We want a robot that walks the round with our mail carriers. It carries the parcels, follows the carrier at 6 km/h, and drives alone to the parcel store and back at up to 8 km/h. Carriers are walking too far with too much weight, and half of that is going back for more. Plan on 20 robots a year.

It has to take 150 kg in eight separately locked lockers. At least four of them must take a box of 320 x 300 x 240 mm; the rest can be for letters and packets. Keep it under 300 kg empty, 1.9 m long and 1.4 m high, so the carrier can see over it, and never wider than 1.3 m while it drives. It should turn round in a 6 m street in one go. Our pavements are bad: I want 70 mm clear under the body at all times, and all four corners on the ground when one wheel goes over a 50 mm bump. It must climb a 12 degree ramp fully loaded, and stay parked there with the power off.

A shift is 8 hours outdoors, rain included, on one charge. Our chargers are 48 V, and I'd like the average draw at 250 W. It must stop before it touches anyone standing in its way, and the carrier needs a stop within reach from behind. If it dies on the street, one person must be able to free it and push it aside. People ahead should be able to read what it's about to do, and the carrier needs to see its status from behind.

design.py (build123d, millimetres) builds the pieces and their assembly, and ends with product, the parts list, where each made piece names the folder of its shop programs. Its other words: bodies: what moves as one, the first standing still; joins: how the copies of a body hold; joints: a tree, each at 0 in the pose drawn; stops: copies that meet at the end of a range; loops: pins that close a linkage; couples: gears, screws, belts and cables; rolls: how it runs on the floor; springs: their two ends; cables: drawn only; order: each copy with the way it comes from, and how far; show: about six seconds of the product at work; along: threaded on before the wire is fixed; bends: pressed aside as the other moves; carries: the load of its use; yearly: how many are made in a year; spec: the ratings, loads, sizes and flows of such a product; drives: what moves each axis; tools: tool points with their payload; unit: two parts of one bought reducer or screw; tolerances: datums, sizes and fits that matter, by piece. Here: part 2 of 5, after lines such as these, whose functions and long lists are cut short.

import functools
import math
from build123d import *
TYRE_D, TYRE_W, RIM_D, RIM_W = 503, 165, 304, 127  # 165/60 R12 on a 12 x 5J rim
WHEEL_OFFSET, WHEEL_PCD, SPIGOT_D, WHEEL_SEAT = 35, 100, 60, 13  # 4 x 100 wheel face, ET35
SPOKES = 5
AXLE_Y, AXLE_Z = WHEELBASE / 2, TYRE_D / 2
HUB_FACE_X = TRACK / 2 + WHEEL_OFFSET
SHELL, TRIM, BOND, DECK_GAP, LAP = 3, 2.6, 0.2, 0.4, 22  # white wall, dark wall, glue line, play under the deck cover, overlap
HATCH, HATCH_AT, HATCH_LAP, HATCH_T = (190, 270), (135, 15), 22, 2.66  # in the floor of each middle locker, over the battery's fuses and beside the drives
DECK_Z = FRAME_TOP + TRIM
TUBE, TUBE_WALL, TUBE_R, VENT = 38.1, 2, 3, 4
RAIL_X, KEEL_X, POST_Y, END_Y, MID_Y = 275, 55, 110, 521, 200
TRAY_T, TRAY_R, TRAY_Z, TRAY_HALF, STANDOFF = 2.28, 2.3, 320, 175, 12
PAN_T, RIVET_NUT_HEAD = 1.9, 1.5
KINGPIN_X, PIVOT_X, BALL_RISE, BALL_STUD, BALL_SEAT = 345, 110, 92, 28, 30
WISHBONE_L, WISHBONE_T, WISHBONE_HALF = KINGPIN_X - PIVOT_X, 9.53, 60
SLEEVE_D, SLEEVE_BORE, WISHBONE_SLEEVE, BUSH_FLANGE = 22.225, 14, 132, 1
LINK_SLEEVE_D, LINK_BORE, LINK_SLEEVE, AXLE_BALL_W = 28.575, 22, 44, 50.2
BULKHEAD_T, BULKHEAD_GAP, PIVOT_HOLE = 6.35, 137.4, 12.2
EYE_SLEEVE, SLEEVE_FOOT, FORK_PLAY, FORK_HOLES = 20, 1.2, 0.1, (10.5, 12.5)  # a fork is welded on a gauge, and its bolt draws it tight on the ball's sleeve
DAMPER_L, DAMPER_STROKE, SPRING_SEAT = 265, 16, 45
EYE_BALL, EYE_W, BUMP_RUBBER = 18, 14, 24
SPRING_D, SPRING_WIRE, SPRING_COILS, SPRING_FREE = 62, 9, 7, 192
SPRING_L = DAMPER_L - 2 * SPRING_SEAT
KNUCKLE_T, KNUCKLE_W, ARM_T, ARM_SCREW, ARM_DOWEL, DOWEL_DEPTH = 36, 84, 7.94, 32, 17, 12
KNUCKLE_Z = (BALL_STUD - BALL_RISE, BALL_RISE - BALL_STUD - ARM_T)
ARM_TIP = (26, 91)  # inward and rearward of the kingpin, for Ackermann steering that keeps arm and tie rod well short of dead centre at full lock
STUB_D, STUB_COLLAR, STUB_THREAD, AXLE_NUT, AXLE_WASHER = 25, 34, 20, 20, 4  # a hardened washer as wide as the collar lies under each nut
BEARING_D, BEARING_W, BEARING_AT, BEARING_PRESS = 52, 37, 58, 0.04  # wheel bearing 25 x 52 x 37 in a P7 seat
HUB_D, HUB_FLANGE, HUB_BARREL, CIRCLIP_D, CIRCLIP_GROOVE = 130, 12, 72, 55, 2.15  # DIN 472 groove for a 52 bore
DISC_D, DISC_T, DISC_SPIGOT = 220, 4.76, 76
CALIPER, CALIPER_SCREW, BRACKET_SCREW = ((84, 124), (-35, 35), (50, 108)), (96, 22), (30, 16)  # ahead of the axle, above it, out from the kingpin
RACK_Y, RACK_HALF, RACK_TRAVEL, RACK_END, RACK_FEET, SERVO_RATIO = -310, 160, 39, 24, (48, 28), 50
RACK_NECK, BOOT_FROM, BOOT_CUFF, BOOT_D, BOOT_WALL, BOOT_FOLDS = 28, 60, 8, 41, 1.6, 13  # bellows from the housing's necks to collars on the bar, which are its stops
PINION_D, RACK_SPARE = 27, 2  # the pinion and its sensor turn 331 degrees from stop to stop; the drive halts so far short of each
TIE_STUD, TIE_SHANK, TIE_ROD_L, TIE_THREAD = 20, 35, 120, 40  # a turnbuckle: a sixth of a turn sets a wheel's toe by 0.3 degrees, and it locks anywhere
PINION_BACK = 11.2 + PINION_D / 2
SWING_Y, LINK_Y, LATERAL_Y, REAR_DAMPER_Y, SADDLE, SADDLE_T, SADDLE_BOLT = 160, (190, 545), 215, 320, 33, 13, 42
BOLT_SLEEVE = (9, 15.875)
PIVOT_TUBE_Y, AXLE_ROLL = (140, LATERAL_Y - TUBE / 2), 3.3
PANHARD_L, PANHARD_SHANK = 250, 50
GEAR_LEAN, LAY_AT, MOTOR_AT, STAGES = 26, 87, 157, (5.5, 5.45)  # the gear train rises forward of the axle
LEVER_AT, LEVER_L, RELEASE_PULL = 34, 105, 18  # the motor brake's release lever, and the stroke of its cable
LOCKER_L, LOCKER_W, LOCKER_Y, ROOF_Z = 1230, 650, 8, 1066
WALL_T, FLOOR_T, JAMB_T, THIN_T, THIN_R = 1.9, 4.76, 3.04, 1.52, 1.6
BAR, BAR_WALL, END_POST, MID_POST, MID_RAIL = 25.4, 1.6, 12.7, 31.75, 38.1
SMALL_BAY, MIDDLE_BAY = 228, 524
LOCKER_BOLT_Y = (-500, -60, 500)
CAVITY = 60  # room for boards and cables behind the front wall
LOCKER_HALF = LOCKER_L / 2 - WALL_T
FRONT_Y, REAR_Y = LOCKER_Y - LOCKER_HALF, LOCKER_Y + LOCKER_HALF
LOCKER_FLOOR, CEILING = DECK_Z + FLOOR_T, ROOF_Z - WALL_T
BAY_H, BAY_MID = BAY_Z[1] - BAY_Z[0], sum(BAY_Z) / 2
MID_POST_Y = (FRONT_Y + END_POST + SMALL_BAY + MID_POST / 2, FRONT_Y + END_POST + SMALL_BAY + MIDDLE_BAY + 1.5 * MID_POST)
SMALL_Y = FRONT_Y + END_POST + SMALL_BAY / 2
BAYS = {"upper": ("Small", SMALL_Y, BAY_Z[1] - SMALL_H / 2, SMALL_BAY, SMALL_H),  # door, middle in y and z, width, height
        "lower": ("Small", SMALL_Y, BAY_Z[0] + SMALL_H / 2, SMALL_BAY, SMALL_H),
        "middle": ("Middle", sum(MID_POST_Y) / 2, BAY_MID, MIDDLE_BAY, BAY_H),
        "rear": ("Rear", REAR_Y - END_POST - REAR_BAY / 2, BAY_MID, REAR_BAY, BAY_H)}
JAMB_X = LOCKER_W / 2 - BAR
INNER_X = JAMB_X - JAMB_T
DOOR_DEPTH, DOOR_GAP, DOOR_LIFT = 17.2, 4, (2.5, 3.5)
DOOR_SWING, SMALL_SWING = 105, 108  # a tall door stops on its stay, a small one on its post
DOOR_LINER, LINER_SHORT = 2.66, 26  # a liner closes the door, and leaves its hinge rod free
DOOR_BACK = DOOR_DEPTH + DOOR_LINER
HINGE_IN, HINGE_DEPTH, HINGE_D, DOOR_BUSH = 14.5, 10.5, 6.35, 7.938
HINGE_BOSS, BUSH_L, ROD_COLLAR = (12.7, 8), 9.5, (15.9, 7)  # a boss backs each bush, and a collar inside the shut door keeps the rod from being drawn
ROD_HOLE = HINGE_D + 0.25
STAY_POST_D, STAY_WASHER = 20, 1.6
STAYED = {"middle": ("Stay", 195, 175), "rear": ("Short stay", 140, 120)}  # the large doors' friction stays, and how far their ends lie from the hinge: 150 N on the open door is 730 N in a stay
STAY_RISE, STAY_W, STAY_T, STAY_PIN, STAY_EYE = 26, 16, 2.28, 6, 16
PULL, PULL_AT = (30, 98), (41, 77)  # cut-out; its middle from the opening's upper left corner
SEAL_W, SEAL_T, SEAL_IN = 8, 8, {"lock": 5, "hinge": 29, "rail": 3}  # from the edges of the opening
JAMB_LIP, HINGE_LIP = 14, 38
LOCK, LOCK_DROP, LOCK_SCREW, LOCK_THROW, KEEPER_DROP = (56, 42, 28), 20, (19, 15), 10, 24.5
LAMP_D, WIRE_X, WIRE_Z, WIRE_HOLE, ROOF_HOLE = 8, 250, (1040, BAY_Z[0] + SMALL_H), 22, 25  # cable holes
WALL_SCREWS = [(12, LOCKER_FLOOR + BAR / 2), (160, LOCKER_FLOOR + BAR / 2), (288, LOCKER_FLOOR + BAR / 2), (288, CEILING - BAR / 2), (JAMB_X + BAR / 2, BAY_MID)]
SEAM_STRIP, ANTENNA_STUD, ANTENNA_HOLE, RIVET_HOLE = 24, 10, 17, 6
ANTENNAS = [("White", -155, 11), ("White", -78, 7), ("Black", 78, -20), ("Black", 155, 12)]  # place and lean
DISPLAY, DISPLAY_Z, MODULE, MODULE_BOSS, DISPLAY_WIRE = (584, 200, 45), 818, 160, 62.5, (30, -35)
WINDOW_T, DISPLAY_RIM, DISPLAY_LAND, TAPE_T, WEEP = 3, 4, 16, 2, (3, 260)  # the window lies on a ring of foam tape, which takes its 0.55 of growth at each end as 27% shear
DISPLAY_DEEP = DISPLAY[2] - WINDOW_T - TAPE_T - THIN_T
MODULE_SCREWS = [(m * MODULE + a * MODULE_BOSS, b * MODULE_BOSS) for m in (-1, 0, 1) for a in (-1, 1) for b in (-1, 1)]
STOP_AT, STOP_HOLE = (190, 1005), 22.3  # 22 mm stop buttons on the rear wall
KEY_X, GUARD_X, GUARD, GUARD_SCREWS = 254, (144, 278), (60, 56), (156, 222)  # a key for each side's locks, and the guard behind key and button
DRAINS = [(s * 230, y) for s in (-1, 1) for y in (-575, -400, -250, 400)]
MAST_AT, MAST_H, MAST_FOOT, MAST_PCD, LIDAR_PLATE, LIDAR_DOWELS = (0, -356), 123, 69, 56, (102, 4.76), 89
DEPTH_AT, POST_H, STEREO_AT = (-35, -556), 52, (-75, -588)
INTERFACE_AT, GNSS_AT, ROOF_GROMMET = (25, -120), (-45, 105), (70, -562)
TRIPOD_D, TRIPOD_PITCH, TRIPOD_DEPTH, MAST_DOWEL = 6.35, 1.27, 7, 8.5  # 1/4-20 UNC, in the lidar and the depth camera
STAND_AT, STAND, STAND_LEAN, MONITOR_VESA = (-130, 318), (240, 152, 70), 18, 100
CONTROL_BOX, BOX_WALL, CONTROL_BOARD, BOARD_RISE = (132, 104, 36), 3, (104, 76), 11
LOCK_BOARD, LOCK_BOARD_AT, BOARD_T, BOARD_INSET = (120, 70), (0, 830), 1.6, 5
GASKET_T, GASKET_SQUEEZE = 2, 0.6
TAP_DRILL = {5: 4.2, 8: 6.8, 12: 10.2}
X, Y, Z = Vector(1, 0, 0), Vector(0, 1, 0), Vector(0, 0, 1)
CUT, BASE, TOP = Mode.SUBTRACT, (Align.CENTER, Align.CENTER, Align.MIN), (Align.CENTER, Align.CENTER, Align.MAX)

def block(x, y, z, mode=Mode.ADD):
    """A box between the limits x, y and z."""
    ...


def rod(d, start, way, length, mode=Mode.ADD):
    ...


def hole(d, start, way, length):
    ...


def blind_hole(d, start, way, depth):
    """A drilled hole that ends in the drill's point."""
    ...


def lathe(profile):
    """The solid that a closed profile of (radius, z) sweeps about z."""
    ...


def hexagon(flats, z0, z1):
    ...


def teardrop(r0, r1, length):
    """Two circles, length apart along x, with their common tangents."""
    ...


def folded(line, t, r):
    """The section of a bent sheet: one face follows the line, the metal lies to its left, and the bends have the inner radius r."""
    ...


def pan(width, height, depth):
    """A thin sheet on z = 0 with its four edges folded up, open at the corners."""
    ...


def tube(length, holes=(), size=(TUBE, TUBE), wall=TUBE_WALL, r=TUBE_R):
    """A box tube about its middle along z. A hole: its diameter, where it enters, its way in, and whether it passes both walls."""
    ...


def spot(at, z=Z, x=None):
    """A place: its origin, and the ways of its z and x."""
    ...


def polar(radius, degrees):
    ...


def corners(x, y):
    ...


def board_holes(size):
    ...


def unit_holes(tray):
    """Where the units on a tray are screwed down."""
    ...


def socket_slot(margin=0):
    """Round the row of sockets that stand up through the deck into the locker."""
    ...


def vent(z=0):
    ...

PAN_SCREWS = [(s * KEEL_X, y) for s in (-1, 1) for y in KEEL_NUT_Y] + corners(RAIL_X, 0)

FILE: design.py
def make_belly_pan():
    half = [(150, -600), (150, -220), (295, -110), (295, 125)]
    with BuildPart() as sheet:
        with BuildSketch() as outline:
            Polygon(*half, *[(-x, y) for x, y in half[::-1]], align=None)
            fillet([v for v in outline.vertices() if v.Y > -590], 20)
            with Locations(*PAN_SCREWS):
                Circle(3.3, mode=CUT)
        extrude(amount=PAN_T)
        extrude(Plane.YZ * folded([(-680, 35), (-620, 0), (-590, 0)], PAN_T, 2), amount=half[0][0], both=True)
    return sheet.part


# ================================================================ Suspension, steering and drive

def wishbone(window):
    """Drawn about its pivot, the ball joint along x."""
    with BuildPart() as arm:
        with BuildSketch() as outline:
            half = [(SLEEVE_D / 2, WISHBONE_HALF), (115, WISHBONE_HALF - 4), (200, 27), (WISHBONE_L + 27, 27)]
            Polygon(*[(x, -y) for x, y in half], *half[::-1], align=None)
            fillet([v for v in outline.vertices() if 100 < v.X < WISHBONE_L], 60)
            fillet(outline.vertices().group_by(Axis.X)[-1], 26)
            with Locations((window[0], 0)):
                RectangleRounded(*window[1:], 24, mode=CUT)
            with Locations((WISHBONE_L, 0)):
                Circle(BALL_SEAT / 2, mode=CUT)  # H7
        extrude(amount=WISHBONE_T / 2, both=True)
    return arm.part


def make_upper_wishbone():
    return wishbone((92, 112, 74))


def make_lower_wishbone():
    return wishbone((72, 72, 56))


def sleeve_profile(d, length):
    r, end = d / 2, length / 2
    return [(r - 0.5, -end), (r, 0.5 - end), (r, end - 0.5), (r - 0.5, end)]


def sleeve(d, bore, length):
    with BuildPart() as part:
        add(lathe([(bore / 2, -length / 2), *sleeve_profile(d, length), (bore / 2, length / 2)]))
    return part.part


def make_wishbone_sleeve():
    return sleeve(SLEEVE_D, SLEEVE_BORE, WISHBONE_SLEEVE)


def make_link_sleeve():
    return sleeve(LINK_SLEEVE_D, LINK_BORE, LINK_SLEEVE)


def knuckle_outline():
    with BuildSketch() as outline:
        half = [(18, KNUCKLE_Z[0]), (KNUCKLE_W / 2, -10), (KNUCKLE_W / 2, KNUCKLE_Z[1])]
        Polygon(*half, *[(-x, y) for x, y in half[::-1]], align=None)
        fillet([v for v in outline.vertices() if abs(v.Y) < 20], 40)
        fillet([v for v in outline.vertices() if abs(v.Y) > 40], 3)
    return outline.sketch


KNUCKLE_TAPS = [(12, 0, KNUCKLE_Z[0], 1, 27), (12, 0, KNUCKLE_Z[1], -1, 20), (8, -ARM_SCREW, KNUCKLE_Z[1], -1, 16), (8, ARM_SCREW, KNUCKLE_Z[1], -1, 16)]  # M, x, y, way, depth
KNUCKLE_HOLES = [(-BRACKET_SCREW[0], s * BRACKET_SCREW[1]) for s in (-1, 1)]  # for the caliper's bracket


def make_knuckle():
    """Drawn with the axle along z and the kingpin along y."""
    with BuildPart() as knuckle:
        extrude(knuckle_outline(), amount=KNUCKLE_T / 2, both=True)
        Cylinder(STUB_D / 2, KNUCKLE_T, mode=CUT)  # H7
        for d, x, y, way, depth in KNUCKLE_TAPS:
            hole(d, (x, y, 0), Y * way, depth)
            blind_hole(TAP_DRILL[d], (x, y, 0), Y * way, depth + 4)
        for x, _ in corners(ARM_DOWEL, 0):
            blind_hole(8, (x, KNUCKLE_Z[1], 0), -Y, DOWEL_DEPTH + 2)  # H7
        with Locations(*KNUCKLE_HOLES):
            Cylinder(4.25, KNUCKLE_T, mode=CUT)
    return knuckle.part


def make_steering_arm():
    """Drawn about the kingpin as it lies on the left knuckle; the right one is turned over. Two dowels take its torque; their holes are reamed through arm and knuckle as a pair."""
    with BuildPart() as arm:
        with BuildSketch():
            SlotCenterToCenter(2 * ARM_SCREW, 34, rotation=90)
            reach = Vector(-ARM_TIP[0], ARM_TIP[1] - ARM_SCREW)
            add(Pos(0, ARM_SCREW) * Rot(0, 0, math.degrees(math.atan2(reach.Y, reach.X))) * teardrop(17, 15, reach.length))
            for d, places in ((13, [(0, 0)]), (8.4, [(0, ARM_SCREW), (0, -ARM_SCREW)]), (8, [(0, ARM_DOWEL), (0, -ARM_DOWEL)]), (12.2, [(-ARM_TIP[0], ARM_TIP[1])])):
                with Locations(*places):
                    Circle(d / 2, mode=CUT)
        extrude(amount=ARM_T / 2, both=True)
    return arm.part


def make_caliper_bracket():
    """Lies on the knuckle's outer face, round the stub axle's collar; x points forward."""
    x, y = CALIPER_SCREW
    with BuildPart() as bracket:
        with BuildSketch() as outline:
            Polygon((-27, -27), (x + 11, -y - 12), (x + 11, y + 12), (-27, 27), align=None)
            fillet(outline.vertices().group_by(Axis.X)[0], 22)
            fillet(outline.vertices().group_by(Axis.X)[-1], 10)
            Circle(STUB_COLLAR / 2 + 0.15, mode=CUT)
            with Locations(*[(a, s * b) for a, b in (BRACKET_SCREW, CALIPER_SCREW) for s in (-1, 1)]):
                Circle(4.25, mode=CUT)
        extrude(amount=ARM_T)
    return bracket.part


CALIPER_FOOT, CALIPER_BOSSES = KNUCKLE_T / 2 + ARM_T, [(CALIPER_SCREW[0], s * CALIPER_SCREW[1]) for s in (-1, 1)]


def make_caliper():
    """Drawn about the kingpin and the axle, with its pads drawn back."""
    with BuildPart() as caliper:
        block(*CALIPER)
        fillet(caliper.edges().filter_by(Axis.Z), 10)
        hole(DISC_D + 4, (0, 0, DISC_AT - 0.4), Z, DISC_T + 0.8)
        for x, y in CALIPER_BOSSES:
            rod(16, (x, y, CALIPER_FOOT), Z, CALIPER[2][0] - CALIPER_FOOT)
            hole(8, (x, y, CALIPER_FOOT), Z, 16)
    return caliper.part


def make_front_disc():
    """Clamped behind the hub's flange by the heads of the wheel studs."""
    with BuildPart() as disc:
        with BuildSketch():
            Circle(DISC_D / 2)
            Circle(DISC_SPIGOT / 2 + 0.1, mode=CUT)
            with Locations(*WHEEL_STUDS):
                Circle(6.5, mode=CUT)
        extrude(amount=DISC_T)
    return disc.part


def stub_end(shoulder, seat, d, way):
    """One end of the stub axle, from its collar outward: seat, thread relief, M20 x 1.5."""
    r, m, nut_top = d / 2, STUB_THREAD / 2, seat + AXLE_WASHER + AXLE_NUT
    steps = [(STUB_COLLAR / 2, -0.5), (STUB_COLLAR / 2 - 0.5, 0), (r, 0), (r, seat - 4), (r - 0.5, seat - 3), (m - 1.2, seat - 3), (m - 1.2, seat + 1), (m, seat + 1), (m, nut_top + 3), (m - 1.5, nut_top + 4.5)]
    return [(radius, shoulder + way * z) for radius, z in steps]


STUB_INNER, STUB_OUTER = stub_end(KNUCKLE_T / 2, KNUCKLE_T, STUB_D + 0.04, -1), stub_end(BEARING_AT, BEARING_W, STUB_D + 0.01, 1)


def make_stub_axle():
    with BuildPart() as stub:
        add(lathe([(0, STUB_INNER[-1][1]), *STUB_INNER[::-1], *STUB_OUTER, (0, STUB_OUTER[-1][1])]))
    return stub.part


HUB_FACE, HUB_BACK, HUB_NOSE = HUB_FACE_X - KINGPIN_X, BEARING_AT - 6, HUB_FACE_X - KINGPIN_X + 10
DISC_AT = HUB_FACE - HUB_FLANGE - DISC_T
HUB_REAR = [(HUB_BARREL / 2 - 1, HUB_BACK), (HUB_BARREL / 2, HUB_BACK + 1), (HUB_BARREL / 2, DISC_AT - 2), (DISC_SPIGOT / 2, DISC_AT), (DISC_SPIGOT / 2, HUB_FACE - HUB_FLANGE),
            (HUB_D / 2 - 1, HUB_FACE - HUB_FLANGE), (HUB_D / 2, HUB_FACE - HUB_FLANGE + 1)]
HUB_FRONT = [(SPIGOT_D / 2 - 1, HUB_NOSE), (SPIGOT_D / 2, HUB_NOSE - 1), (SPIGOT_D / 2, HUB_FACE), (HUB_D / 2 - 1, HUB_FACE), (HUB_D / 2, HUB_FACE - 1)]
HUB_SEAT = (BEARING_D - BEARING_PRESS) / 2
HUB_BORE = [(HUB_SEAT + 1, HUB_BACK), (HUB_SEAT, HUB_BACK + 1), (HUB_SEAT, BEARING_AT + BEARING_W), (23, BEARING_AT + BEARING_W), (23, HUB_NOSE)]
WHEEL_STUDS = [polar(WHEEL_PCD / 2, 90 * k) for k in range(4)]


def make_hub():
    with BuildPart() as hub:
        add(lathe(HUB_REAR + HUB_FRONT[::-1] + HUB_BORE[::-1]))
        hole(CIRCLIP_D, (0, 0, BEARING_AT), -Z, CIRCLIP_GROOVE)
        for x, y in WHEEL_STUDS:
            hole(12.5, (x, y, HUB_FACE), -Z, HUB_FLANGE)  # H7, for the knurled studs
    return hub.part


def raceway(gap):
    """The parting between the wheel bearing's rings, round its two rows of balls."""
    r, top = 18 + gap, 22 + gap
    return [(r, 0), *[p for z in (7, BEARING_W - 15) for p in ((r, z - gap), (top, z - gap), (top, z + 8 + gap), (r, z + 8 + gap))], (r, BEARING_W)]


def bearing_ring(d, gap):
    with BuildPart() as part:
        add(lathe([(d / 2, BEARING_W), (d / 2, 0), *raceway(gap)]))
    return part.part


LINK_MID = sum(LINK_Y) / 2


def make_trailing_link():
    return tube(LINK_Y[1] - LINK_Y[0], [(16, (0, 0, AXLE_Y + s * SADDLE_BOLT - LINK_MID), -Y, True) for s in (-1, 1)])


def make_pivot_tube():
    """The nose of the swing arm. Its one ball joint lets the axle roll as well as rise."""
    return tube(PIVOT_TUBE_Y[1] - PIVOT_TUBE_Y[0], [(LINK_SLEEVE_D, (0, 0, SWING_Y - sum(PIVOT_TUBE_Y) / 2), X, True)])


def make_lateral_tube():
    return tube(2 * RAIL_X - TUBE, [vent()])


def ring(bore, outside, z0, z1):
    with BuildPart() as part:
        add(lathe([(bore / 2, z0), (outside / 2, z0), (outside / 2, z1), (bore / 2, z1)]))
    return part.part


def make_bolt_sleeve():
    """Welded flush in a trailing link, so that the axle's bolt can't crush the tube."""
    return ring(*BOLT_SLEEVE, 0, TUBE)


def make_coil_spring():
    """The room that it takes at ride height, where its 64 N/mm press with 1090 N."""
    return ring(SPRING_D - 2 * SPRING_WIRE, SPRING_D, 0, SPRING_L)


PISTON_AT, PISTON, COLLAR_THREAD = 110, 12, (28, 70)  # above the damper's lower eye


def eye_ball(bore, neck, width):
    """The ball of a spherical bearing with its two spacers, along y. Their wide feet spread the bolt's clamp on the lugs."""
    with BuildPart() as ball:
        Sphere(EYE_BALL / 2, rotation=(90, 0, 0))
        rod(neck, (0, -width / 2, 0), Y, width)
        for s in (-1, 1):
            rod(1.8 * bore, (0, s * width / 2, 0), -Y * s, SLEEVE_FOOT)
        hole(bore + 0.06, (0, -width / 2, 0), Y, width)
    return ball.part


def eye(d):
    """The ring round such a ball."""
    rod(d, (0, -EYE_W / 2, 0), Y, EYE_W)
    hole(15, (0, -EYE_W / 2, 0), Y, EYE_W)
    add(Rot(90, 0, 0) * Solid.make_sphere(EYE_BALL / 2 + 0.03), mode=CUT)


def make_axle_ball_housing():
    r, end = LINK_BORE / 2 + 0.02, LINK_SLEEVE / 2
    with BuildPart() as housing:
        add(lathe([(9.7, -end), (r, -end), (r, end), (9.7, end), (8.2, 3), (8.2, -3)]))
        Sphere(EYE_BALL / 2 + 0.03, mode=CUT)
    return housing.part


def make_panhard_end():
    with BuildPart() as end:
        add(lathe([(0, 10), (6.5, 10), (6.5, 18), (8.5, 22), (8.5, PANHARD_SHANK), (6, PANHARD_SHANK), (6, PANHARD_SHANK - 24), (0, PANHARD_SHANK - 24)]))
        eye(28)
    return end.part


def make_bump_rubber():
    """Meets the damper's body half way through the bump stroke."""
    with BuildPart() as rubber:
        add(lathe([(6, 0), (17, 0), (17, BUMP_RUBBER / 2), (13, BUMP_RUBBER), (6, BUMP_RUBBER)]))
    return rubber.part


def make_damper_body():
    low, high = PISTON_AT - DAMPER_STROKE, PISTON_AT + PISTON + DAMPER_STROKE
    with BuildPart() as body:
        add(lathe([(0, 10), (6.5, 10), (6.5, 18), (20, COLLAR_THREAD[0]), (20, COLLAR_THREAD[1]), (18, COLLAR_THREAD[1] + 2),
                   (18, 178), (16, 180), (6.03, 180), (6.03, high), (15, high), (15, low), (0, low)]))
        eye(26)
    return body.part


def make_spring_collar():
    with BuildPart() as collar:
        add(lathe([(20, -6), (32, -6), (32, 0), (21.8, 0), (21.8, 6), (20, 6)]))
        with PolarLocations(32, 6):  # for a hook spanner
            Box(5, 6, 12, mode=CUT)
    return collar.part


def make_damper_rod():
    piston = DAMPER_L - PISTON_AT
    with BuildPart() as part:
        add(lathe([(0, 10), (6.5, 10), (6.5, 18), (9, 22), (9, 30), (32, SPRING_SEAT - 5), (32, SPRING_SEAT), (21.5, SPRING_SEAT), (21.5, SPRING_SEAT + 8), (6, SPRING_SEAT + 8),
                   (6, piston - PISTON), (14.96, piston - PISTON), (14.96, piston), (0, piston)]))
        eye(26)
    return part.part


def make_ball_joint_housing():
    r, plate = BALL_SEAT / 2 + 0.025, WISHBONE_T / 2
    with BuildPart() as housing:
        add(lathe([(0, -15), (13, -15), (19, -plate - 4), (19, -plate), (r, -plate), (r, 8), (r - 1, 10), (12.5, 10), (8.5, 6), (0, 6)]))
        Sphere(11.03, mode=CUT)
    return housing.part


def ball_stud(ball, neck, flats, collar, d, length):
    with BuildPart() as stud:
        Sphere(ball / 2)
        add(lathe([(0, 0), (neck / 2, 0), (neck / 2, collar[0]), (d / 2, collar[0]), (d / 2, collar[1] + length - 1), (d / 2 - 1, collar[1] + length), (0, collar[1] + length)]))
        add(hexagon(flats, *collar))
    return stud.part


def make_ball_joint_stud():
    return ball_stud(22, 12, 17, (20, BALL_STUD), 12, 24)


def make_tie_rod_stud():
    return ball_stud(22, 13, 17, (14, TIE_STUD), 12, RACK_END)


def make_tie_rod_end():
    with BuildPart() as end:
        add(lathe([(0, -14), (10, -14), (15, -8), (15, 4), (13, 6.5), (11.5, 6.5), (9.5, 4.5), (0, 4.5)]))
        rod(15, (12, 0, 0), X, TIE_SHANK - 12)
        hole(10, (TIE_SHANK, 0, 0), -X, 20)
        Sphere(11.03, mode=CUT)
    return end.part


def make_tie_rod():
    """Right-hand thread toward the wheel, left-hand toward the rack, and a hexagon between them."""
    with BuildPart() as turnbuckle:
        add(pin(10, -TIE_ROD_L, 0))
        add(hexagon(13, TIE_THREAD - TIE_ROD_L, -TIE_THREAD))
    return turnbuckle.part


BOOT_TO = RACK_HALF - RACK_END / 2
RACK_BODY = BOOT_TO - BOOT_CUFF - RACK_TRAVEL
RACK_FACE = -AXLE_Y + BULKHEAD_GAP / 2 + BULKHEAD_T - RACK_Y
RACK_FOOT = 10


def make_rack_housing():
    with BuildPart() as housing:
        rod(34, (-BOOT_FROM, 0, 0), X, 2 * BOOT_FROM)
        rod(RACK_NECK, (-RACK_BODY, 0, 0), X, 2 * RACK_BODY)
        rod(42, (0, PINION_BACK, -28), Z, 60)
        block((-30, 30), (PINION_BACK - 30, PINION_BACK + 30), (28, 36))
        for s in (-1, 1):
            block((s * RACK_FEET[0] - 11, s * RACK_FEET[0] + 11), (RACK_FACE, RACK_FACE + RACK_FOOT), (-RACK_FEET[1] - 10, RACK_FEET[1] + 10))
        for x, z in corners(*RACK_FEET):
            hole(9, (x, RACK_FACE, z), Y, RACK_FOOT)
        hole(22.06, (-RACK_BODY, 0, 0), X, 2 * RACK_BODY)
        hole(PINION_D + 2, (0, PINION_BACK, -14), Z, 28)
        hole(14.06, (0, PINION_BACK, -28), Z, 64)
    return housing.part


def make_rack_bar():
    with BuildPart() as bar:
        rod(22, (-RACK_HALF, 0, 0), X, 2 * RACK_HALF)
        for s in (-1, 1):
            rod(RACK_NECK, (s * BOOT_TO, 0, 0), -X * s, BOOT_CUFF)
        with Locations(*corners(RACK_HALF, 0)):
            Box(RACK_END, RACK_END, RACK_END)
            Cylinder(6, RACK_END, mode=CUT)
    return bar.part


def rack_boot(side):
    """Its folds are 33 long at one lock and 111 at the other."""
    length, r = BOOT_TO - BOOT_FROM + side * RACK_SHIFT, RACK_NECK / 2
    folds = [(BOOT_D / 2 - BOOT_WALL if k % 2 else r + 0.6, BOOT_CUFF + (length - 2 * BOOT_CUFF) * k / (2 * BOOT_FOLDS)) for k in range(2 * BOOT_FOLDS + 1)]
    inside = [(r, 0), (r, BOOT_CUFF - 1), *folds, (r, length - BOOT_CUFF + 1), (r, length)]
    with BuildPart() as boot:
        add(lathe(inside + [(radius + BOOT_WALL, z) for radius, z in inside[::-1]]))
    return boot.part


def make_boot_clip():
    """Drawn tight into the boot's cuff."""
    bore = RACK_NECK + 2 * BOOT_WALL - 0.4
    return ring(bore, bore + 1.2, 1, BOOT_CUFF - 2)


def make_steering_pinion():
    """With the reducer's output shaft and planet carrier."""
    with BuildPart() as pinion:
        add(lathe([(0, -27), (7, -27), (7, -13.9), (PINION_D / 2, -13.9), (PINION_D / 2, 13.9), (7, 13.9), (7, 50), (22, 50), (22, 96), (0, 96)]))
    return pinion.part


def make_steering_reducer():
    with BuildPart() as reducer:
        block((-30, 30), (-30, 30), (36, 46))
        rod(58, (0, 0, 46), Z, 54)
        block((-24, 24), (-24, 24), (100, 110))
        add(lathe([(0, 36), (7.03, 36), (7.03, 49.8), (23, 49.8), (23, 98), (4.03, 98), (4.03, 110), (0, 110)]), mode=CUT)
    return reducer.part


def make_servo_stator():
    with BuildPart() as stator:
        block((-20, 20), (-20, 20), (110, 210))
        chamfer(stator.edges().filter_by(Axis.Z), 4)
        block((-9, 9), (20, 32), (176, 204))  # plug
        add(lathe([(0, 110), (4.03, 110), (4.03, 120), (11, 120), (11, 180), (4.03, 180), (4.03, 192), (0, 192)]), mode=CUT)
    return stator.part


def make_servo_rotor():
    with BuildPart() as rotor:
        add(lathe([(0, 96.2), (4, 96.2), (4, 120.1), (10.5, 120.1), (10.5, 179.9), (4, 179.9), (4, 190), (0, 190)]))
    return rotor.part


def make_steering_sensor():
    with BuildPart() as sensor:
        rod(38, (0, 0, -28), -Z, 20)
        block((-7, 7), (16, 28), (-45, -31))  # plug
    return sensor.part


# The transaxle's parts are drawn with the axle along z, to the robot's left, and the gear train along x.
CASE_HALF, MOTOR_L, MOTOR_FLANGE = 48, 165, 130
SADDLE_PLANE = Plane(origin=(0, 0, 0), x_dir=(*polar(1, GEAR_LEAN), 0), z_dir=Z)  # x forward, y down


def make_transaxle_case():
    with BuildPart() as case:
        extrude(teardrop(84, 68, MOTOR_AT), amount=CASE_HALF, both=True)
        extrude(teardrop(90, 74, MOTOR_AT), amount=5, both=True)  # flange between the halves
        for way in (1, -1):
            add(lathe([(0, 0), (48, 0), (48, way * CASE_HALF), (25, way * 85), (25, way * 380), (38, way * 392), (38, way * 426), (0, way * 426)]))
            with Locations(Location(SADDLE_PLANE) * Pos(0, SADDLE - SADDLE_T / 2, way * RAIL_X)):
                Box(2 * SADDLE_BOLT + 24, SADDLE_T, TUBE)
                with Locations(*corners(SADDLE_BOLT, 0)):
                    Cylinder(4.5, SADDLE_T, rotation=(90, 0, 0), mode=CUT)
        extrude(teardrop(78, 62, MOTOR_AT), amount=CASE_HALF - 8, both=True, mode=CUT)
        for way in (1, -1):
            add(lathe([(0, 0), (17, 0), (17, way * 403), (31, way * 403), (31, way * 419), (15.2, way * 419), (15.2, way * 426), (0, way * 426)]), mode=CUT)
        hole(17.06, (LAY_AT, 0, 2 - CASE_HALF), Z, 2 * CASE_HALF - 4)
        hole(19.06, (MOTOR_AT, 0, -CASE_HALF), Z, 2 * CASE_HALF)
    return case.part


def make_axle_bearing():
    return ring(30.06, 62, 403, 419)


def make_half_shaft():
    with BuildPart() as shaft:
        back = HUB_FACE_X - HUB_FLANGE
        add(lathe([(0, 3), (15, 3), (15, 426.2), (22, 426.2), (30, back), (HUB_D / 2, back), (HUB_D / 2, HUB_FACE_X),
                   (SPIGOT_D / 2, HUB_FACE_X), (SPIGOT_D / 2, HUB_FACE_X + 10), (0, HUB_FACE_X + 10)]))
        for x, y in WHEEL_STUDS:
            rod(12, (x, y, HUB_FACE_X), Z, 30)
    return shaft.part


RING_R, LAY_R = LAY_AT * STAGES[1] / (1 + STAGES[1]), (MOTOR_AT - LAY_AT) * STAGES[0] / (1 + STAGES[0])  # pitch radii of the two wheels


def make_differential():
    with BuildPart() as cage:
        add(lathe([(15.03, -39.8), (24, -39.8), (42, -26), (42, -10), (RING_R - 0.1, -10), (RING_R - 0.1, 10), (24, 10), (24, 39.8), (15.03, 39.8)]))
    return cage.part


def make_lay_gear():
    pinion = LAY_AT - RING_R - 0.1
    with BuildPart() as gear:
        add(lathe([(0, -45.8), (8.5, -45.8), (8.5, -12), (pinion, -12), (pinion, 16), (LAY_R - 0.1, 16), (LAY_R - 0.1, 36), (8.5, 36), (8.5, 45.8), (0, 45.8)]))
    return gear.part


def make_motor_stator():
    end = CASE_HALF + MOTOR_L
    with BuildPart() as stator:
        with BuildSketch(Plane.XY.offset(CASE_HALF)):
            RectangleRounded(MOTOR_FLANGE, MOTOR_FLANGE, 16, rotation=GEAR_LEAN)
        extrude(amount=12)
        rod(116, (0, 0, CASE_HALF), Z, MOTOR_L)
        with Locations(Location(SADDLE_PLANE)):
            with PolarLocations(60, 20, 9):  # cooling ribs
                with Locations((0, 0, CASE_HALF + MOTOR_L / 2)):
                    Box(10, 4, MOTOR_L - 40)
            with Locations((0, -68, 150)):
                Box(56, 30, 60)  # terminal box
        add(lathe([(0, CASE_HALF), (9.53, CASE_HALF), (9.53, 70), (34, 70), (34, end - 22), (9.53, end - 22), (9.53, end), (0, end)]), mode=CUT)
    return stator.part


def make_motor_rotor():
    end, pinion = CASE_HALF + MOTOR_L, MOTOR_AT - LAY_AT - LAY_R - 0.1
    with BuildPart() as rotor:
        add(lathe([(0, -80), (9.5, -80), (9.5, 14), (pinion, 14), (pinion, 38), (9.5, 38), (9.5, 70.1), (33.2, 70.1), (33.2, end - 22.1), (9.5, end - 22.1), (9.5, end + 12), (0, end + 12)]))
    return rotor.part


def make_motor_encoder():
    end = CASE_HALF + MOTOR_L
    with BuildPart() as encoder:
        add(lathe([(10, end), (30, end), (30, end + 18), (27, end + 21), (0, end + 21), (0, end + 13), (10, end + 13)]))
    return encoder.part


def make_brake_body():
    """Drawn with y up. It carries the pins of the release lever, and the abutment of its cable."""
    with BuildPart() as brake:
        rod(8, (-70, 0, LEVER_AT), X, 140)
        block((-8, 8), (55, LEVER_L + 8), (0, 5))
        hole(4, (0, LEVER_L, 0), Z, 5)
        hole(110, (0, 0, 0), Z, 48)
        add(lathe([(17.5, 0), (65, 0), (65, 46), (63, 48), (17.5, 48), (17.5, 15.1), (52, 15.1), (52, 6), (17.5, 6)]))
        with Locations((0, 0, 48)):
            with PolarLocations(54, 3):
                Cylinder(5, 6, align=BASE)  # screw heads
    return brake.part


def make_brake_lever():
    """A stirrup that draws the armature back against the brake's springs."""
    with BuildPart() as lever:
        block((-69, 69), (-7, 75), (-7, 7))
        block((-65.1, 65.1), (-7, 71), (-7, 7), CUT)
        block((-8, 8), (75, LEVER_L + 6), (-2, 2))
        hole(8.06, (-70, 0, 0), X, 140)
    return lever.part


def make_brake_disc():
    with BuildPart() as disc:
        add(lathe([(9.5, 6.05), (50, 6.05), (50, 15.05), (17, 15.05), (17, 26), (9.5, 26)]))
    return disc.part


# ================================================================ Wheels, drawn about the tyre's middle with z outward

RIM_R, RIM_LIP = RIM_D / 2, RIM_D / 2 + 18


def make_tyre():
    r, w, bead = TYRE_D / 2, TYRE_W / 2, RIM_W / 2
    with BuildPart() as tyre:
        with BuildSketch(Plane.XZ) as section:
            with BuildLine():
                Polyline((RIM_R, bead - 13), (RIM_R, bead), (RIM_LIP + 0.5, bead), (RIM_LIP + 3, bead + 9))
                ThreePointArc((RIM_LIP + 3, bead + 9), (RIM_R + 55, w), (r - 16, w - 6))
                ThreePointArc((r - 16, w - 6), (r - 5, w - 14), (r, w - 30))
                Polyline((r, w - 30), (r, 0), (r - 12, 0), (r - 12, w - 32))
                ThreePointArc((r - 12, w - 32), (RIM_R + 58, w - 7), (RIM_LIP + 4, bead - 8))
                Line((RIM_LIP + 4, bead - 8), (RIM_R, bead - 13))
            make_face()
            with Locations((r, 14), (r, 42)):
                Rectangle(12, 7, mode=CUT)  # tread grooves
            mirror(about=Plane.XZ)
        revolve(axis=Axis.Z)
        with PolarLocations(r + 2, 36):  # shoulder slots
            with Locations((0, 0, w - 14), (0, 0, 14 - w)):
                Box(16, 4, 34, mode=CUT)
    return tyre.part

def make_wheel_rim():
    bead, face = RIM_W / 2, WHEEL_OFFSET + 32
    with BuildPart() as rim:
        add(lathe([(RIM_R, -bead), (RIM_LIP, -bead), (RIM_LIP + 2, -bead - 8), (RIM_LIP - 3, -bead - 10), (RIM_R - 5, -bead - 4), (RIM_R - 5, -20), (RIM_R - 17, -4), (RIM_R - 17, 32), (RIM_R - 5, 46),
                   (RIM_R + 2, bead + 4), (RIM_LIP - 5, bead + 11), (RIM_LIP + 2, bead + 10), (RIM_LIP, bead), (RIM_R, bead), (RIM_R, 43), (RIM_R - 12, 30), (RIM_R - 12, -2), (RIM_R, -18)]))
        with BuildPart() as spokes:  # five split spokes in a dished face
            with BuildSketch(Plane.XY.offset(WHEEL_OFFSET)):
                Circle(68)
                for k in range(SPOKES):
                    for s in (-1, 1):
                        Polygon(*[(55, s * 3), (RIM_LIP, s * 12), (RIM_LIP, s * 24), (55, s * 20)][::s], align=None, rotation=360 * k / SPOKES)
            extrude(amount=50)
            add(lathe([(SPIGOT_D / 2 + 0.1, WHEEL_OFFSET), (68, WHEEL_OFFSET), (100, 52), (RIM_R - 2, 50), (RIM_R - 2, bead + 2), (RIM_LIP - 7, bead + 5), (RIM_LIP - 7, bead + 10),
                       (125, bead + 12), (68, face), (SPIGOT_D / 2 + 0.1, face - 5)]), mode=Mode.INTERSECT)
        for x, y in WHEEL_STUDS:
            hole(13, (x, y, WHEEL_OFFSET), Z, WHEEL_SEAT)
            hole(29, (x, y, WHEEL_OFFSET + WHEEL_SEAT), Z, 30)
        rod(9, (*polar(RIM_R - 6, 180 / SPOKES), 48), Vector(*polar(-0.5, 180 / SPOKES), 1), 26)  # valve
    return rim.part


def make_wheel_cap():
    r, face = SPIGOT_D / 2 + 0.1, WHEEL_OFFSET + 27
    with BuildPart() as cap:
        add(lathe([(r - 2, face - 10), (r, face - 10), (r, face + 2), (r - 5, face + 5), (0, face + 6), (0, face + 3), (r - 2, face)]))
    return cap.part


# ================================================================ Locker

def bar(length, holes=(), size=(BAR, BAR)):
    return tube(length, holes, size, BAR_WALL, 0)


def hinge_y(side, bay):
    """Every door has its pull on the left and its hinge on the right, seen from outside."""
    _, y, _, width, _ = BAYS[bay]
    return y + side * (width / 2 - HINGE_IN)


def rail_holes(side, bays, middle, top):
    """Holes for hinge rods and door lamps in a rail that runs along y; its own x points to the robot's right."""
    holes = [(ROD_HOLE, (side * (HINGE_DEPTH - BAR / 2), 0, hinge_y(side, bay) - middle), -Y, top) for bay in bays]
    return holes + [(LAMP_D, (0, 0, BAYS[bay][1] - middle), X * side, True) for bay in bays if top]


LIFTING_NUTS = [(s * (JAMB_X + BAR / 2), y) for s in (1, -1) for y in MID_POST_Y]  # over the door posts, for four M6 eye bolts when the locker is hoisted


def long_rail(side, top):
    return bar(2 * LOCKER_HALF, rail_holes(side, ("upper", "middle", "rear"), LOCKER_Y, top) + [(9, (0, 0, y - LOCKER_Y), -Y, False) for y in MID_POST_Y if top])


def make_left_top_rail():
    return long_rail(1, True)


def make_right_top_rail():
    return long_rail(-1, True)


def make_left_bottom_rail():
    return long_rail(1, False)


def make_right_bottom_rail():
    return long_rail(-1, False)


def make_mid_rail():
    rod_hole, _ = rail_holes(1, ["lower"], SMALL_Y, True)
    return bar(SMALL_BAY, [rod_hole, (LAMP_D, (0, (BAR - MID_RAIL) / 2, 0), X, True)], (BAR, MID_RAIL))


def wall_rivets(z):
    return [(RIVET_HOLE, (0, 0, s * x), X, False) for x, height in WALL_SCREWS if height == z for s in (-1, 1)]


def make_front_bottom_rail():
    return bar(2 * JAMB_X, wall_rivets(LOCKER_FLOOR + BAR / 2))


def make_front_top_rail():
    return bar(2 * JAMB_X, wall_rivets(CEILING - BAR / 2) + [(ANTENNA_HOLE, (0, 0, x), X, True) for _, x, _ in ANTENNAS])  # room for the antennas' nuts


def make_rear_rail():
    return bar(2 * JAMB_X, [(VENT, (0, 0, 0), X, False)])


def make_end_post():
    return bar(BAY_H, [(RIVET_HOLE, (0, 0, 0), Y, False)], (BAR, END_POST))


def make_door_post():
    return bar(BAY_H, [(VENT, (0, 0, 0), Y, False)], (BAR, MID_POST))


HATCHES = [(s * HATCH_AT[0], HATCH_AT[1]) for s in (1, -1)]
HATCH_SCREWS = [(s * (HATCH[0] + HATCH_LAP) / 2, k * HATCH[1] / 2) for s in (-1, 1) for k in (-1, 0, 1)]


def make_locker_floor():
    with BuildPart() as floor:
        with BuildSketch():
            with Locations((0, LOCKER_Y)):
                Rectangle(LOCKER_W, 2 * LOCKER_HALF)
            with Locations(*[(s * RAIL_X, LOCKER_Y + y) for s in (-1, 1) for y in LOCKER_BOLT_Y]):
                Circle(4.5, mode=CUT)
            add(socket_slot(), mode=CUT)
            with Locations(*HATCHES):
                RectangleRounded(*HATCH, 20, mode=CUT)
                with Locations(*HATCH_SCREWS):
                    Circle(4.5, mode=CUT)  # for rivet nuts
            with Locations(*DRAINS):
                Circle(3, mode=CUT)
        extrude(amount=FLOOR_T)
    return floor.part


def hatch_sheet(t, screw_hole, window):
    with BuildPart() as sheet:
        with BuildSketch():
            RectangleRounded(HATCH[0] + 2 * HATCH_LAP, HATCH[1] + 2 * HATCH_LAP, 10)
            if window:
                RectangleRounded(*HATCH, 20, mode=CUT)
            with Locations(*HATCH_SCREWS):
                Circle(screw_hole / 2, mode=CUT)
        extrude(amount=t)
    return sheet.part


def make_floor_hatch():
    return hatch_sheet(HATCH_T, 6.6, False)


def make_hatch_gasket():
    """The heads of the rivet nuts limit its squeeze to a quarter."""
    return hatch_sheet(GASKET_T, 13.5, True)


def door_jamb(side):
    """Lies behind a side's posts and rails, and carries its seals and locks. Drawn flat, x rearward and y up."""
    with BuildPart() as jamb:
        with BuildSketch():
            with Locations((LOCKER_Y, BAY_MID)):
                Rectangle(2 * LOCKER_HALF, BAY_H - 2 * BOND)
                Rectangle(2 * (LOCKER_HALF - BAR - BOND), CEILING - LOCKER_FLOOR - 8)
            for _, y, z, width, height in BAYS.values():
                fore, aft = (JAMB_LIP, HINGE_LIP)[::side]
                top, front = z + height / 2, max(y - width / 2 + fore, FRONT_Y + CAVITY + 4)
                with BuildSketch(mode=CUT) as window:
                    with Locations((front, z)):
                        Rectangle(y + width / 2 - aft - front, height - 2 * JAMB_LIP, align=(Align.MIN, Align.CENTER))
                    with Locations((y, top)):
                        Rectangle(LOCK[0], 2 * LOCK_DROP + 2, mode=CUT)
                    fillet(window.vertices(), 3)
                with Locations(*[(y + s * LOCK_SCREW[0], top - LOCK_SCREW[1]) for s in (-1, 1)]):
                    Circle(2.25, mode=CUT)
                with Locations((y, top + BAR / 2)):
                    Circle(LAMP_D / 2, mode=CUT)
        extrude(amount=JAMB_T / 2, both=True)
    return jamb.part


def make_left_jamb():
    return door_jamb(1)


def make_right_jamb():
    return door_jamb(-1)


def lock_board_holes():
    return [(LOCK_BOARD_AT[0] + x, LOCK_BOARD_AT[1] + z) for x, z in board_holes(LOCK_BOARD)]


def wire_holes(front):
    return [(s * WIRE_X, z) for s in (-1, 1) for z in WIRE_Z[:1 + front]]


def divider(front):
    """A wall across the locker. Drawn flat, y up."""
    with BuildPart() as wall:
        with BuildSketch():
            with Locations((0, BAY_MID)):
                Rectangle(2 * INNER_X, CEILING - LOCKER_FLOOR)
            with Locations(*wire_holes(front)):
                Circle(WIRE_HOLE / 2, mode=CUT)
            if front:
                with Locations(*lock_board_holes()):
                    Circle(2.1, mode=CUT)
                with Locations(*unit_holes("cavity")):
                    Circle(RIVET_HOLE / 2, mode=CUT)
            else:
                with Locations((0, LOCKER_FLOOR)):
                    Rectangle(THIN_T + 0.3, CEILING - LOCKER_FLOOR + 0.3, mode=CUT)  # halved onto the spine
        extrude(amount=THIN_T / 2, both=True)
    return wall.part


def make_front_divider():
    return divider(True)


def make_divider():
    return divider(False)


SPINE_FRONT = FRONT_Y + CAVITY + THIN_T


def make_spine():
    """Parts the left lockers from the right ones. Drawn flat, x rearward and y up."""
    with BuildPart() as wall:
        with BuildSketch():
            with Locations((SPINE_FRONT, BAY_MID)):
                Rectangle(REAR_Y - BAR - SPINE_FRONT, CEILING - LOCKER_FLOOR, align=(Align.MIN, Align.CENTER))
                Rectangle(REAR_Y - SPINE_FRONT, BAY_H - 2, align=(Align.MIN, Align.CENTER))
            with Locations(*[(y, CEILING) for y in MID_POST_Y]):
                Rectangle(THIN_T + 0.3, CEILING - LOCKER_FLOOR + 0.3, mode=CUT)
        extrude(amount=THIN_T / 2, both=True)
    return wall.part


SHELF = (INNER_X - THIN_T / 2 - 1, MID_POST_Y[0] - THIN_T / 2 - SPINE_FRONT)


def make_shelf():
    half = SHELF[1] / 2
    with BuildPart() as shelf:
        extrude(Plane.YZ * folded([(-half, 16), (-half, 0), (half, 0), (half, 16)], THIN_T, THIN_R), amount=SHELF[0] / 2, both=True)
    return shelf.part


def make_rear_wall():
    with BuildPart() as wall:
        with BuildSketch():
            with Locations((0, (DECK_Z + CEILING) / 2)):
                Rectangle(LOCKER_W, CEILING - DECK_Z)
            for d, places in ((STOP_HOLE, (STOP_AT[0], KEY_X)), (7.1, GUARD_SCREWS)):
                with Locations(*[(s * x, STOP_AT[1]) for s in (-1, 1) for x in places]):
                    Circle(d / 2, mode=CUT)
        extrude(amount=WALL_T / 2, both=True)
    return wall.part


GUARD_SEAT = STANDOFF - WALL_T + 0.1  # so that its screws draw the rim tight


def make_contact_guard():
    """Keeps parcels off a stop button's contacts and the key's cables. Its rim lies on z = 0."""
    half, depth = GUARD[0] / 2, GUARD[1]
    with BuildPart() as guard:
        block(GUARD_X, (-half, half), (0, depth))
        fillet(guard.edges().filter_by(Axis.Z), 6)
        block((GUARD_X[0] + BOX_WALL, GUARD_X[1] - BOX_WALL), (BOX_WALL - half, half - BOX_WALL), (0, depth - BOX_WALL), CUT)
        for x in GUARD_SCREWS:
            rod(15, (x, 0, GUARD_SEAT), Z, depth - GUARD_SEAT)
            hole(5.5, (x, 0, 0), Z, depth)
            hole(10.5, (x, 0, GUARD_SEAT + BOX_WALL), Z, depth)
        for d, x in ((8, STOP_AT[0]), (18, KEY_X)):
            hole(d, (x, 0, depth), -Z, BOX_WALL)
    return guard.part


def make_key_release():
    """Draws the bolts of one side's four locks when the power is off."""
    with BuildPart() as cylinder:
        add(lathe([(0, -44), (10, -44), (10, -16), (11, -16), (11, 0), (14, 0), (14, 2), (12, 4), (0, 4)]))
        block((-1, 1), (-4, 4), (0, 4), CUT)  # keyway
    return cylinder.part


def make_front_wall():
    """One half, drawn flat with y up; the other is turned over."""
    with BuildPart() as wall:
        with BuildSketch():
            with Locations((LOCKER_W / 2, DECK_Z + 0.5)):
                Rectangle(LOCKER_W / 2 - 0.5, ROOF_Z - DECK_Z - 0.5, align=(Align.MAX, Align.MIN))
            with Locations(*WALL_SCREWS, *[(x, DISPLAY_Z + z) for x, z in MODULE_SCREWS if x > 0]):
                Circle(2.25, mode=CUT)
            with Locations(*[(x, CEILING - BAR / 2) for _, x, _ in ANTENNAS if x > 0]):
                Circle(4.25, mode=CUT)
            with Locations((DISPLAY_WIRE[0], DISPLAY_Z + DISPLAY_WIRE[1])):
                Circle(ROOF_HOLE / 2, mode=CUT)
        extrude(amount=WALL_T / 2, both=True)
    return wall.part


def make_seam_strip():
    """Bonded behind the joint of the front wall's halves."""
    with BuildPart() as strip:
        with BuildSketch():
            Rectangle(SEAM_STRIP, BAY_H - 2)
        extrude(amount=WALL_T)
    return strip.part


HINGE_RODS = [(s * (LOCKER_W / 2 - HINGE_DEPTH), hinge_y(s, bay)) for s in (1, -1) for bay in ("upper", "middle", "rear")]
MAST_SCREWS = [polar(MAST_PCD / 2, 120 * k) for k in range(3)]
STAND_SCREWS = [(x, 43 + y) for x, y in corners(90, 15)]
ROOF_SCREWS = {"mast": [(MAST_AT[0] + x, MAST_AT[1] + y) for x, y in MAST_SCREWS], "post": [DEPTH_AT], "gnss": [GNSS_AT],
               "stereo": [(STEREO_AT[0] + x, STEREO_AT[1] + 18) for x in (-25, 65)], "interface": [(INTERFACE_AT[0] + x, INTERFACE_AT[1]) for x in (-35, 35)],
               "stand": [(STAND_AT[0] + x, STAND_AT[1] + y) for x, y in STAND_SCREWS]}


def make_roof():
    with BuildPart() as roof:
        with BuildSketch():
            with Locations((0, LOCKER_Y + WALL_T / 2)):
                Rectangle(LOCKER_W, 2 * LOCKER_HALF + WALL_T)  # it laps the rear wall
            with Locations(*[at for screws in ROOF_SCREWS.values() for at in screws]):
                Circle(2.75, mode=CUT)
            with Locations(*HINGE_RODS):
                Circle(ROD_HOLE / 2, mode=CUT)  # the rods go in here
            with Locations(*LIFTING_NUTS):
                Circle(7, mode=CUT)
            with Locations(ROOF_GROMMET):
                Circle(ROOF_HOLE / 2, mode=CUT)
        extrude(amount=WALL_T)
    return roof.part


def door_size(bay):
    return BAYS[bay][3] - 2 * DOOR_GAP, BAYS[bay][4] - sum(DOOR_LIFT)


def pull_at(bay):
    """The pull's middle on the door's back, where the hinge lies to the left."""
    return BAYS[bay][3] / 2 - PULL_AT[0], BAYS[bay][4] / 2 - PULL_AT[1]


def door(bay):
    """Lies face down on z = 0."""
    width, height = door_size(bay)
    with BuildPart() as leaf:
        add(pan(width, height, DOOR_DEPTH))
        with BuildSketch():
            with Locations(pull_at(bay)):
                RectangleRounded(*PULL, 4)
        extrude(amount=THIN_T, mode=CUT)
        hole(DOOR_BUSH, (HINGE_IN - BAYS[bay][3] / 2, -height / 2, HINGE_DEPTH), Y, height)
    return leaf.part


def make_small_door():
    return door("upper")


def make_middle_door():
    return door("middle")


def make_rear_door():
    return door("rear")


def door_liner(bay):
    """Welded on the edges of a door's pan, and drawn as the door is. It presses the seal, and carries keeper and stay."""
    width, height = door_size(bay)
    with BuildPart() as liner:
        with BuildSketch():
            with Locations((width / 2 - 0.5, 0)):
                RectangleRounded(width + DOOR_GAP - LINER_SHORT - 0.5, height - 1, 2, align=(Align.MAX, Align.CENTER))
        extrude(amount=DOOR_LINER)
    return liner.part


def make_small_liner():
    return door_liner("upper")


def make_middle_liner():
    return door_liner("middle")


def make_rear_liner():
    return door_liner("rear")


BOLT_DEPTH = BAR + JAMB_T + LOCK[2] / 2  # from the locker's side to the lock's bolt


def make_keeper():
    """Its foot lies on z = 0, and the lock's bolt drops through its arm."""
    reach = BOLT_DEPTH - DOOR_BACK
    with BuildPart() as keeper:
        extrude(Plane.YZ * folded([(-24, 0), (0, 0), (0, reach + 12)], WALL_T, 2), amount=13, both=True)
        block((-6.5, 6.5), (-WALL_T, 0), (reach - 6.5, reach + 5.3), CUT)
    return keeper.part


def make_hinge_boss():
    """Welded inside a door's flange, and reamed for its bush."""
    return ring(DOOR_BUSH, HINGE_BOSS[0], 0, HINGE_BOSS[1])


def make_rod_collar():
    """A bought clamp collar, whose screw only an open door lays bare."""
    return ring(HINGE_D, ROD_COLLAR[0], 0, ROD_COLLAR[1])


STAY_ON_DOOR, STAY_ON_FLOOR = HINGE_DEPTH - DOOR_BACK - STAY_EYE, HINGE_DEPTH - BAR - JAMB_T - STAY_EYE  # the slider and the post lie so far inside the hinge, hence negative


def stay_sizes(bay):
    """The stay's length, and how far its slider lies from the hinge when the door is open and when it is shut."""
    _, slider, post = STAYED[bay]
    length = (Vector(-slider, 0, STAY_ON_DOOR).rotate(Axis.Y, DOOR_SWING) - Vector(-post, 0, STAY_ON_FLOOR)).length
    return length, slider, post + math.sqrt(length ** 2 - (STAY_ON_DOOR - STAY_ON_FLOOR) ** 2)


def stay_link(bay):
    """A link from the post to a slider in the door's track. It folds flat behind the shut door."""
    length = stay_sizes(bay)[0]
    with BuildPart() as stay:
        with BuildSketch():
            SlotCenterPoint((length / 2, 0), (0, 0), STAY_W)
            with Locations((0, 0), (length, 0)):
                Circle(STAY_PIN / 2 + 0.05, mode=CUT)
        extrude(amount=STAY_T)
    return stay.part


def make_stay():
    return stay_link("middle")


def make_short_stay():
    return stay_link("rear")


def stay_track(bay):
    """The hinge lies at x = 0, the slotted flange lies on z = 0, and the foot is welded on at y = 0."""
    _, opened, shut = stay_sizes(bay)
    first, last = -opened, -shut - 1
    with BuildPart() as lug:
        extrude(Plane.YZ.offset(last - 12) * folded([(0, 24), (0, 0), (STAY_EYE + 9, 0)], WALL_T, 2), amount=first - last + 24, dir=X)
        with BuildSketch():
            SlotCenterPoint(((first + last) / 2, STAY_EYE), (first - 0.1, STAY_EYE), STAY_PIN + 0.2)
        extrude(amount=WALL_T, mode=CUT)
    return lug.part


def make_stay_lug():
    return stay_track("middle")


def make_short_stay_lug():
    return stay_track("rear")


STAY_POST_H = BAR + STAY_RISE - STAY_WASHER
STAY_POST = [(STAY_POST_D / 2 - 1, STAY_POST_H), (STAY_POST_D / 2, STAY_POST_H - 1), (STAY_POST_D / 2, 0)]


def make_stay_post():
    """Welded on the locker's floor; the stay turns on the shoulder screw in its top."""
    with BuildPart() as post:
        add(lathe([(0, STAY_POST_H), *STAY_POST, (0, 0)]))
        hole(5, (0, 0, STAY_POST_H), -Z, 12)  # M5
        blind_hole(4.2, (0, 0, STAY_POST_H), -Z, 16)
    return post.part


def door_seal(bay):
    """A closed ring of soft EPDM foam, 3 kPa, which the door's liner squeezes by 30%. Drawn about the opening, the hinge toward x."""
    width, height = BAYS[bay][3] - SEAL_IN["lock"] - SEAL_IN["hinge"], BAYS[bay][4] - 2 * SEAL_IN["rail"]
    with BuildPart() as seal:
        with BuildSketch():
            with Locations(((SEAL_IN["lock"] - SEAL_IN["hinge"]) / 2, 0)):
                RectangleRounded(width, height, SEAL_W + 2)
                RectangleRounded(width - 2 * SEAL_W, height - 2 * SEAL_W, 2, mode=CUT)
        extrude(amount=SEAL_T / 2, both=True)
    return seal.part


def make_small_seal():
    return door_seal("upper")


def make_middle_seal():
    return door_seal("middle")


def make_rear_seal():
    return door_seal("rear")


HINGE_ROD_L = CEILING - LOCKER_FLOOR - BAR_WALL - 3.4


def make_hinge_rod():
    with BuildPart() as pin:
        Cylinder(HINGE_D / 2, HINGE_ROD_L, align=BASE)
    return pin.part


def make_rod_plug():
    with BuildPart() as plug:
        add(lathe([(0, -5), (ROD_HOLE / 2 - 0.4, -5), (ROD_HOLE / 2 + 0.2, -4), (ROD_HOLE / 2 + 0.2, 0), (5, 0), (4, 1), (0, 1)]))
    return plug.part


def make_door_pull():
    with BuildPart() as pull:
        with BuildSketch():
            RectangleRounded(PULL[0] + 6, PULL[1] + 6, 4)
        extrude(amount=2)
        with BuildSketch():
            RectangleRounded(PULL[0] - 0.2, PULL[1] - 0.2, 4)
        extrude(amount=-14)
        with BuildSketch(Plane.XY.offset(2)):
            RectangleRounded(PULL[0] - 4, PULL[1] - 4, 2.5)
        extrude(amount=-14.5, mode=CUT)
        block((2, PULL[0] / 2), (2 - PULL[1] / 2, PULL[1] / 2 - 2), (0, 2))  # finger lip
        for s in (-1, 1):  # barbs
            with BuildSketch(Plane.XZ):
                Polygon(*[(s * (PULL[0] / 2 - 0.5), -THIN_T - 0.05), (s * (PULL[0] / 2 - 0.5), -7), (s * (PULL[0] / 2 + 0.5), -THIN_T - 0.05)][::s], align=None)
            extrude(amount=12, both=True)
    return pull.part


def make_lock_body():
    """Drawn about the top of the opening, its back on z = 0."""
    with BuildPart() as lock:
        block((-LOCK[0] / 2, LOCK[0] / 2), (-LOCK_DROP, LOCK[1] - LOCK_DROP), (-LOCK[2], 0))
        block((-5.05, 5.05), (-LOCK_DROP, 0), (-LOCK[2] / 2 - 5.05, -LOCK[2] / 2 + 5.05), CUT)
        block((-7.1, 7.1), (-4, LOCK_THROW), (-LOCK[2] / 2 - 5.05, -LOCK[2] / 2 + 5.05), CUT)
        for s in (-1, 1):
            hole(4, (s * LOCK_SCREW[0], -LOCK_SCREW[1], 0), -Z, 10)
    return lock.part


def make_lock_bolt():
    tip, z = -LOCK_DROP - LOCK_THROW, -LOCK[2] / 2
    with BuildPart() as bolt:
        with BuildSketch(Plane.YZ):
            Polygon((tip, z - 5), (0, z - 5), (0, z + 5), (tip + 7, z + 5), (tip, z - 3), align=None)  # bevelled, so that the door slams shut
        extrude(amount=5, both=True)
        block((-7, 7), (-4, 0), (z - 5, z + 5))
    return bolt.part


def make_door_lamp():
    with BuildPart() as lamp:
        add(lathe([(0, -16), (LAMP_D / 2 - 0.5, -16), (LAMP_D / 2 + 0.2, -4), (LAMP_D / 2 + 0.2, 0), (7.5, 0), (7.5, 2), (5, 4), (0, 5)]))
    return lamp.part


def make_display_housing():
    """Back, top and bottom in one. Ends and frame are welded on all round, and the back is bedded on sealant."""
    half = DISPLAY[1] / 2
    with BuildPart() as housing:
        extrude(Plane.YZ * folded([(-half, DISPLAY_DEEP), (-half, 0), (half, 0), (half, DISPLAY_DEEP)], THIN_T, THIN_R), amount=DISPLAY[0] / 2 - THIN_T, both=True)
        with Locations(*MODULE_SCREWS):
            Cylinder(2.25, THIN_T, align=BASE, mode=CUT)
        with Locations(DISPLAY_WIRE):
            Cylinder(ROOF_HOLE / 2 + 4, THIN_T, align=BASE, mode=CUT)
        for x, _ in corners(WEEP[1], 0):
            hole(WEEP[0], (x, -half, 10), Y, THIN_T)  # lets condensation out below
    return housing.part


def make_display_end():
    """Drawn flat, y toward the window."""
    with BuildPart() as plate:
        with BuildSketch() as outline:
            Rectangle(DISPLAY[1], DISPLAY_DEEP, align=(Align.CENTER, Align.MIN))
            fillet(outline.vertices().group_by(Axis.Y)[0], THIN_T + THIN_R)
        extrude(amount=THIN_T / 2, both=True)
    return plate.part


def display_sheet(outside, inside, t):
    """A sheet or ring whose edges lie so far within the display's."""
    with BuildPart() as sheet:
        with BuildSketch():
            RectangleRounded(DISPLAY[0] - 2 * outside, DISPLAY[1] - 2 * outside, 1 + outside / 2)
            if inside:
                RectangleRounded(DISPLAY[0] - 2 * inside, DISPLAY[1] - 2 * inside, 3, mode=CUT)
        extrude(amount=t)
    return sheet.part


def make_display_frame():
    return display_sheet(0, DISPLAY_LAND, THIN_T)


def make_window_tape():
    """Closed-cell foam tape, adhesive on both faces, cut as one ring."""
    return display_sheet(DISPLAY_RIM, DISPLAY_LAND, TAPE_T)


def make_display_window():
    return display_sheet(DISPLAY_RIM, 0, WINDOW_T)


def make_led_module():
    with BuildPart() as module:
        block((0.1 - MODULE / 2, MODULE / 2 - 0.1), (-MODULE / 2, MODULE / 2), (25, 39))
        with Locations(*corners(MODULE_BOSS, MODULE_BOSS)):
            Cylinder(5, 25, align=BASE)
            Cylinder(2, 10, align=BASE, mode=CUT)
    return module.part


def make_stick_antenna():
    with BuildPart() as antenna:
        rod(8, (0, 0, 0), -Z, ANTENNA_STUD)
        rod(13, (0, 0, 0), Z, 16)
        with Locations((0, 0, 16)):
            Sphere(7.5)
        add(spot((0, 0, 16), (0, -1, 0.05)) * lathe([(0, 0), (6.8, 0), (6.8, 30), (5.5, 120), (3, 124), (0, 124)]))
    return antenna.part


# ================================================================ On the roof

MAST_FOOT_T, MAST_TOP = 10, 15
PLATE_DOWELS = [(LIDAR_DOWELS / 2, 0), (0, MAST_DOWEL)]  # about the central screw, one clocks the lidar on the plate, and one the plate on the mast
MAST = [(MAST_FOOT / 2, 0), (MAST_FOOT / 2, MAST_FOOT_T - 1), (MAST_FOOT / 2 - 1, MAST_FOOT_T), (22, MAST_FOOT_T), (18, MAST_FOOT_T + 4), (18, 68), (13, 80), (13, MAST_H - 0.5), (12.5, MAST_H)]
